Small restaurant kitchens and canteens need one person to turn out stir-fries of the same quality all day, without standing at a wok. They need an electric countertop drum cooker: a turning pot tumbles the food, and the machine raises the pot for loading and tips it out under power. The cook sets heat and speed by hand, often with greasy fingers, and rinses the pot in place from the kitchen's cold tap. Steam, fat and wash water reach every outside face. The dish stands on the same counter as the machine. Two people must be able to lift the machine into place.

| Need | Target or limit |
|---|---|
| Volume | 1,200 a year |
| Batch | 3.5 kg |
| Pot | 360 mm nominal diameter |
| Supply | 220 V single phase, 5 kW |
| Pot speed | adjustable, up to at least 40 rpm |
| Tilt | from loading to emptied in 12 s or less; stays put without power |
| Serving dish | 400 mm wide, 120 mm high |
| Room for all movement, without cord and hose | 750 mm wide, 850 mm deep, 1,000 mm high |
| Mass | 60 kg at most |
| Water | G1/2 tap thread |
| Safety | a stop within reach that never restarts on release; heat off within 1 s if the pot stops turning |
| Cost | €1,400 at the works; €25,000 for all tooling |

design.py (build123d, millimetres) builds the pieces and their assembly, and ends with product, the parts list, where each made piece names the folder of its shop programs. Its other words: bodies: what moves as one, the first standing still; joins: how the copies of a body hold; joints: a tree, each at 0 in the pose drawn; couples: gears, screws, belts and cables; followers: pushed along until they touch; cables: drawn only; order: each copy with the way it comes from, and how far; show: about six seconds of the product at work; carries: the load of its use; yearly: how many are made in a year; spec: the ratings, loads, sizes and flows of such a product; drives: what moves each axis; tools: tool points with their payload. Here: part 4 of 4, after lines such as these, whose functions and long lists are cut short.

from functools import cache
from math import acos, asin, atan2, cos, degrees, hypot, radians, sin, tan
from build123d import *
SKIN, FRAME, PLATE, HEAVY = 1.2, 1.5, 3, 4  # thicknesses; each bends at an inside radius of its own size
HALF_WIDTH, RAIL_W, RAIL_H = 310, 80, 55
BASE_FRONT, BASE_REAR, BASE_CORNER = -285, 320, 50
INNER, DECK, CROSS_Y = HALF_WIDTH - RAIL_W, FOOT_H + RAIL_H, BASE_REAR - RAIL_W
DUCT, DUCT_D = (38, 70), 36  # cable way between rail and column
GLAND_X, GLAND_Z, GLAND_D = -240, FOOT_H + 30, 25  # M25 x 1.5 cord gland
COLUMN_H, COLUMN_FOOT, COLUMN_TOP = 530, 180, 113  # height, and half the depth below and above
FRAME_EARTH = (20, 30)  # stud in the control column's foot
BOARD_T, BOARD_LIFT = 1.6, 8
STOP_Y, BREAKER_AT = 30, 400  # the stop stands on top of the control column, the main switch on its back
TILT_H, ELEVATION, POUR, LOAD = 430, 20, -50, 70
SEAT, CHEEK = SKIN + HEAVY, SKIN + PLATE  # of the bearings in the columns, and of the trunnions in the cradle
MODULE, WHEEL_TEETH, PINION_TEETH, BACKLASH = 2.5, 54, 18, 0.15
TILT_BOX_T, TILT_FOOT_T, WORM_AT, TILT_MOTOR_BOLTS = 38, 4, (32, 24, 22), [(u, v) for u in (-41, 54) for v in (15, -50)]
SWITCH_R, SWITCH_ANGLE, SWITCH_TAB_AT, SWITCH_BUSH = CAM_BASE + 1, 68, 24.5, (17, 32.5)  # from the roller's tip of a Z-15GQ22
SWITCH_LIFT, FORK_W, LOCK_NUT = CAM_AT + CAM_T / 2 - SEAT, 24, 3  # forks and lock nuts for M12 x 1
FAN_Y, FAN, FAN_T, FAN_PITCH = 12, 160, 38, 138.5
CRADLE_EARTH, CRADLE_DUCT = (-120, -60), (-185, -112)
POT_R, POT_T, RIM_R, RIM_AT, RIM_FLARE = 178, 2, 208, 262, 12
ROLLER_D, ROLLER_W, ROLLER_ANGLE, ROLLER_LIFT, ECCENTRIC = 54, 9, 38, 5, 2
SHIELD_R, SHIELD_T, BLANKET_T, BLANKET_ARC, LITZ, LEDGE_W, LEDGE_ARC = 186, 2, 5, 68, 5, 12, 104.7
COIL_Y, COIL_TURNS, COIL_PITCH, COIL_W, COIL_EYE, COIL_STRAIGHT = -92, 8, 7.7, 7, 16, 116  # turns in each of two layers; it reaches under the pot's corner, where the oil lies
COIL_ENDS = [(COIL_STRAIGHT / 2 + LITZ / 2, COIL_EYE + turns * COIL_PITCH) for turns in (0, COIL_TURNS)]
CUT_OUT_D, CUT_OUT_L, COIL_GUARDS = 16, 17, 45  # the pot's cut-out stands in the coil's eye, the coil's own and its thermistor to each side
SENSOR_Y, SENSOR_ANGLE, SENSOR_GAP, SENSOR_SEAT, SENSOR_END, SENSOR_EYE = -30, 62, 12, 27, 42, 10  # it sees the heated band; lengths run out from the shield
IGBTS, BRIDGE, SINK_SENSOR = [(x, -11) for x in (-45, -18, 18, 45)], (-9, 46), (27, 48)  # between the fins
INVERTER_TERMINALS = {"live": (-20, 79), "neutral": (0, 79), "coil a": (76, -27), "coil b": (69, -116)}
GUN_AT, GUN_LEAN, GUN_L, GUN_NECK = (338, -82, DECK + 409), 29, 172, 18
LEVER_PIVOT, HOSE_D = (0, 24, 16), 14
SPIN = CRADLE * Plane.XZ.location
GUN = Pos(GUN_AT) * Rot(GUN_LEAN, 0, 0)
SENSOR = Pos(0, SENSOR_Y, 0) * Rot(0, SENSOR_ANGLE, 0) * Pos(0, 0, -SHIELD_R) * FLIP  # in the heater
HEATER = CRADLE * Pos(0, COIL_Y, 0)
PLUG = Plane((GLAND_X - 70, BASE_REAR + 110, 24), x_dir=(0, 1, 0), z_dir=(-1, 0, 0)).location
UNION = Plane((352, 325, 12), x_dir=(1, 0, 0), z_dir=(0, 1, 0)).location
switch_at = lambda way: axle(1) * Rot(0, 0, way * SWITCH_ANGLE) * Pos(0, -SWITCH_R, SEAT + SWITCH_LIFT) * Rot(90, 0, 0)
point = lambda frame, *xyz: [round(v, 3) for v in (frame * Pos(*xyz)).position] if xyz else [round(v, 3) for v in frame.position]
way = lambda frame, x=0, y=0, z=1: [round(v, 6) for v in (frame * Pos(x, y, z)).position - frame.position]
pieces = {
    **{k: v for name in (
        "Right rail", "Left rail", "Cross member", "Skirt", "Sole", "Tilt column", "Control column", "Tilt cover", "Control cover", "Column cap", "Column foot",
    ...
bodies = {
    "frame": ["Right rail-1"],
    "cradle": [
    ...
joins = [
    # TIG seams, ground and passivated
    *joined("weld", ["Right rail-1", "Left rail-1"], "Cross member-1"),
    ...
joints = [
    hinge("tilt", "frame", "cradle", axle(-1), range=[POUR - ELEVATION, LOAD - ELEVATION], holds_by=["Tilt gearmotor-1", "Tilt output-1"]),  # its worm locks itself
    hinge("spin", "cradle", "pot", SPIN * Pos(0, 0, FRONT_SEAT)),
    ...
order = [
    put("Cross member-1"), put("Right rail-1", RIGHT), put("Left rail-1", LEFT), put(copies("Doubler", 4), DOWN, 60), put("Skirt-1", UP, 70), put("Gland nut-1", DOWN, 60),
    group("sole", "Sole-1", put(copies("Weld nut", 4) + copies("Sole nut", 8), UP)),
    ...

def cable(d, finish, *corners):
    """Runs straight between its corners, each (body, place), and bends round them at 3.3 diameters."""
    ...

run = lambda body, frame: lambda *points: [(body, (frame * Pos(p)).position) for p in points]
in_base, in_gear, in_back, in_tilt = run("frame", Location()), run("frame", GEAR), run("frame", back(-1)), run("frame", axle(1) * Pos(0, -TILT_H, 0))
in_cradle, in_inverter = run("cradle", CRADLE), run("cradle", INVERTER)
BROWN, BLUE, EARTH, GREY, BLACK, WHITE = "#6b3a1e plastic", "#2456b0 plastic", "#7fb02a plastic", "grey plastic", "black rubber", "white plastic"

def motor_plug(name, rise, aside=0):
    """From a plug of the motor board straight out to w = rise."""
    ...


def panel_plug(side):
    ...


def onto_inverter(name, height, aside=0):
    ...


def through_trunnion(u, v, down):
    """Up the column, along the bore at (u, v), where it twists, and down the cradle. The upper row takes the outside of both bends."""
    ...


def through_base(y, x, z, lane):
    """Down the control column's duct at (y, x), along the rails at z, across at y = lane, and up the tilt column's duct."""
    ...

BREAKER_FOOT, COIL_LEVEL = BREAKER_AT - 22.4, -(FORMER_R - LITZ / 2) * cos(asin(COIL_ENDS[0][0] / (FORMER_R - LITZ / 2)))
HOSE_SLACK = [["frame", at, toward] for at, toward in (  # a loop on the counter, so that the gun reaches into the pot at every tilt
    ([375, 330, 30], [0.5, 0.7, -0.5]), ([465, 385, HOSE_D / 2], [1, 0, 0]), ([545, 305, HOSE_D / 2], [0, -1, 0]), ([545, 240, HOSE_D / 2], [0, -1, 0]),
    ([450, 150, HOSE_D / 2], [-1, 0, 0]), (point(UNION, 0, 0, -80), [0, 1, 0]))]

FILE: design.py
# Rails
#   220 V 25 A: cord, terminal block, breaker (30 A), filter; on to the power supply, and by the contactor (32 A) to the inverter board. Wires 4 mm2.
#   24 V 14.6 A, its minus earthed: power supply to the motor board. The stop button's two contacts break the tilt rail (fuse 6.3 A) and the spin rail
#     (fuse 10 A). Behind them the self-holding relay K3 feeds the spin motor and the coils of the tilt relays and the contactor. It drops at a stop or
#     a blown spin fuse, and only a push on the lower knob sets it again. A 1 A fuse ahead of the stop feeds fan and sensors.
#   5 V 0.5 A: converter on the motor board, for its comparators and for the display and key boards.
#   15 V 0.2 A on the mains side: module on the inverter board, for the card with its gate driver and controller.
#   Earth: cord, terminal block, a stud on the control column's foot and a stud on the bulkhead.
# Loads and inputs
#   tilt motor (3 A): relays K1 and K2 and MOSFET Q5 of the motor board, which chops at 4.5 A; 2 x 1 mm2 through the base. The controller reads its
#     current, and backs the cradle off when it rises. It has no brake, its worm locks
#   limit switches: in the coils of K1 and K2, a pair each through the base
#   spin motor (4.4 A): MOSFET Q3 of the motor board, which chops at 8.8 A; 2 x 1 mm2 through the cable trunnion
#   contactor coil: transistor Q4 of the motor board, in series with the pot's and the coil's cut-out. Two comparators hold Q4 off, whatever the
#     controller asks, 0.35 s after the spin motor's last Hall pulse, and while the pot sensor reads over 260 C or its lead is open
#   induction coil (with the pot 1.5 ohm, 39 uH): half bridge of the inverter board, near 25 kHz, 57 A for 5 kW, led by a current transformer; its own
#     two litz leads. These and the mains wires have loops, so that the inverter hangs below its hatch for service
#   fan, pot sensor, Hall sensor, cut-outs, coil and sink thermistors: plugs on the inverter board, then 9 x 0.25 mm2 through the cable trunnion
#   keys: I2C, 4 x 0.14 mm2 through the base; knobs and displays: on the display board, whose flat cable carries all commands and readings
#   stop button: 4 x 1 mm2 to the motor board
cables = [
    # The water hose, 1.2 m over its unions
    {"d": HOSE_D, "finish": "chrome", "through": [["gun", point(GUN, 0, 0, -GUN_L), way(GUN, z=-1)], ["frame", [340, 96, 246], [0, 0.72, -0.69]],
                                              ["frame", [345, 215, 130], [0, 0.55, -0.83]], *HOSE_SLACK, ["frame", point(UNION), [0, 1, 0]]]},
    # Mains and earth
    cable(13, BLACK, *in_base(point(PLUG), (GLAND_X, BASE_REAR + 110, 24), (GLAND_X, BASE_REAR + 48, GLAND_Z), (GLAND_X, 280, GLAND_Z), (-261, 190, 60), (-261, DUCT[1], 60)), *in_gear((-DUCT[1], 77, 23))),

    *[cable(4, colour, *in_gear((u, 113, w - 10), (u, 126, w - 10), (-106, 136 + w, w), (-106, 320, w)), *in_back((x, BREAKER_FOOT - 25, -30), (x, BREAKER_FOOT, -30)))
      for colour, u, w, x in ((BROWN, -88, 26, -6), (BLUE, -70, 38, 6))],
    *[cable(4, colour, *in_back((x, BREAKER_AT, -40), (x, BREAKER_AT, z)), *in_gear((u, 334.5, 32 + x))) for colour, x, z, u in ((BROWN, -6, -56, -74), (BLUE, 6, -74, -56))],
    *[cable(4, colour, *in_gear((u, 249.5, 25), (u, 213, 25))) for colour, u in ((BROWN, -74), (BLUE, -56))],
    cable(6, BLACK, *in_gear((-43.7, 256.5, 37.5), (-43.7, 256.5, 62), (2, 142, 62), (2, 142, 21.5))),
    *[cable(4, colour, *in_gear((u, 151, 44), (u, v, 44), (lane, v, 44), (lane, 300, 44)), *through_trunnion(*bore, -140),
            *in_cradle((x - 11, y - 80, -213), (x, y, -213), (x, y, -285), (-101, y, -285), (-101, y, z)), *onto_inverter(name, z + 238))
      for colour, u, v, lane, bore, x, y, z, name in ((BROWN, -74, 128, -14, (4.4, -3), -131, 91, -214, "live"), (BLUE, -56, 135, -20, (0, -4.5), -138, 99, -208, "neutral"))],
    cable(4, EARTH, *in_gear((-52, 113, 12), (-52, 128, 12), (-25, 128, 12), *[(u, PLATE + 2.5, FRAME_EARTH[0] - BOARD_LIFT) for u in (-25, FRAME_EARTH[1] - 18)])),
    cable(2.5, EARTH, *in_gear((14, 142, 21.5), (14, 142, 32), (36, 142, 32), (36, 142, 21.5))),
    cable(4, EARTH, *in_gear((-48, 113, 26), (-48, 122, 26), (-30.5, 142, 26), (-30.5, 265, 26), (-30.5, 300, 43)), *through_trunnion(-4.4, -3, -105),
          *in_cradle((-191, 30, -105), (-191, 70, -105), (CRADLE_EARTH[0], 47.5, -105), (CRADLE_EARTH[0], 47.5, CRADLE_EARTH[1] - 18))),
    # From the motor board
    cable(5, BLACK, *in_gear((48, 142, 21.5), (48, 142, 39)), *motor_plug("supply", 39)[::-1]),
    cable(6, GREY, *motor_plug("stop", 51), *in_gear((18, 165, 51), (-STOP_Y, 370, 54), *[(-STOP_Y, v, RAIL_W / 2 - BOARD_LIFT) for v in (440, COLUMN_H - 46)])),
    cable(3, GREY, *motor_plug("contactor", 35.5), *in_gear((100, 165, 35.5), (-36, 165, 35.5))),
    cable(4, GREY, *motor_plug("display", 32), *in_gear((100, 330, 32)), *panel_plug(-1)),
    cable(6, BLACK, *motor_plug("tilt", 41), *in_gear((-62, 50, 36)), *through_base(62, 274, 78, 262), *in_tilt((62, 40, 44), *[(WORM_AT[0], v, SEAT + WORM_AT[2]) for v in (120, 168)])),
    *[cable(3, BLACK, *motor_plug("limits", rise, aside), *in_gear((35, 61 + 2 * side, rise), (-y, 66 + 6 * side, x - 238)), *through_base(y, x, 88, lane),
            *in_tilt((y, 60, x - INNER), (side * 70, 150, 50), (side * 70, 300, SEAT + SWITCH_LIFT)), *run("frame", switch_at(side))(*[(-side * x, 0, SWITCH_BUSH[1] + 26) for x in (60, 20.5)]))
      for side, rise, aside, y, x, lane in ((-1, 36, -2.5, 68, 282, 272), (1, 41, 2.5, 74, 278.5, 267))],
    cable(4, GREY, *motor_plug("keys", 56), *in_gear((-81, 86, 35)), *through_base(81, 273, 87, 255), *in_tilt((81, 25, 43), (95, 60, 62), (-105, 110, 62), (-86, 435, 68)), *panel_plug(1)),
    cable(6, BLACK, *motor_plug("spin", 58), *in_gear((42, 160, 51)), *through_trunnion(-3.2, 3, -119), *in_cradle((-180, 151, -119), (-60, 151, -160), (-2, 151, -160))),
    cable(6, GREY, *motor_plug("cradle", 51), *through_trunnion(3.2, 3, -134), *in_cradle((-125, 22, -204), (-114, 112, -202)), *onto_inverter("control", 32)),
    # From the inverter board
    cable(3, BLACK, *in_inverter((-72, FAN / 2, -50), (-72, 143, -50), (-72, 143, 20)), *onto_inverter("fan", 20)),
    cable(3, BLACK, *run("cradle", HEATER * SENSOR)((0, 0, SENSOR_END), (0, 0, SENSOR_END + 10.5), (0, -102, SENSOR_END + 10.5)),
          *in_cradle((-150, -20, -188), (-106, 22, -200), (-102, 102, -200)), *onto_inverter("pot sensor", 37)),
    cable(3, BLACK, *in_cradle((8, 151, -178), (-5, 151, -178), (-5, 151, -212)), *onto_inverter("spin pulse", 26)),
    cable(2, WHITE, *in_inverter((SINK_SENSOR[0], SINK_SENSOR[1] + 15, -6.5), (SINK_SENSOR[0], 136, -6.5), (SINK_SENSOR[0], 136, 20)), *onto_inverter("sink thermistor", 20)),
    cable(2, WHITE, *in_cradle((0, COIL_Y - COIL_GUARDS, -204), (0, COIL_Y - COIL_GUARDS, -211), (-14, COIL_Y, -209), (8, 30, -208)), *onto_inverter("coil thermistor", 32)),
    cable(2, WHITE, *in_cradle((0, COIL_Y + COIL_GUARDS + 8, -202.5), (0, 10, -202.5)), *onto_inverter("cut-outs", 38.5, -1.25)),
    cable(2, WHITE, *in_cradle((0, COIL_Y + 8, -201), (0, COIL_Y + COIL_GUARDS - 8, -202.5))),
    cable(2, WHITE, *in_cradle((8, COIL_Y, -201), (18, COIL_Y, -202.5), (18, 10, -202.5)), *onto_inverter("cut-outs", 38.5, 1.25)),
    *[cable(LITZ, "copper", *in_cradle(*[(x, COIL_Y + y, z) for z in (COIL_LEVEL, -206)], *[(140, loop, z) for z in (-206, -272)], *[(110, FAN_Y + INVERTER_TERMINALS[name][1], z) for z in (-272, -209)]),
            *onto_inverter(name, 29))
      for (x, y), loop, name in zip(COIL_ENDS, (-70, 20), ("coil b", "coil a"))],
]

product = {
    "name": "Automatic drum stir-fry cooker, 360 mm, powered tilt",
    "yearly": 1200,
    "pieces": pieces,
    "bodies": bodies,
    "joins": joins,
    "joints": joints,
    "couples": [
        {"follows": "pinion", "drive": "tilt", "ratio": -WHEEL_TEETH / PINION_TEETH, "between": ["Pinion-1", "Tilt wheel-1"]},
        *[{"follows": f"roller {k}", "drive": "spin", "ratio": -2 * (POT_R + POT_T) / ROLLER_D, "between": [f"Roller-{k}", "Pot-1"], "friction": True} for k in (1, 2)],
    ],
    "followers": [{"joint": f"limit {k}", "between": [f"Switch plunger-{k}", "Limit cam-1"], "toward": -1} for k in (1, 2)],
    "drives": [
        {"joint": "tilt", "by": ["Tilt gearmotor-1", "Tilt output-1"], "rated": 57, "peak": 85, "speed": 12},  # the peaks are those of the motor board's current limits
        {"joint": "spin", "by": ["Spin gearmotor-1", "Spin output-1"], "rated": 8, "peak": 16, "speed": 270},
        {"joint": "fan", "by": ["Fan-1", "Fan impeller-1"], "rated": 0.03, "peak": 0.05, "speed": 15000},
    ],
    "tools": [{"on": "Pot-1", "at": point(SPIN, 0, -POT_R + 40, 120), "payload_kg": 3.5}],
    "carries": [{"on": ["Pot-1"], "newtons": 35}],
    "cables": cables,
    "order": order,
    "show": [
        {"move": {"tilt": 40}, "seconds": 1},
        {"move": {"tilt": 20, "knob 1": 90, "spin": 120}, "seconds": 1},
        {"move": {"spin": 660, "fan": 1440}, "seconds": 2, "steady": True},
        {"move": {"tilt": POUR - ELEVATION, "spin": 900}, "seconds": 1.6},
        {"move": {"tilt": 0, "spin": 1080}, "seconds": 1.2},
    ],
    "spec": {"size": [None, None, 820], "grams": 50800, "volts": 220, "watts": 5000, "hot": {"Pot-1": 230}, "mates": [["Hose union-1", "G1/2"]]},
}
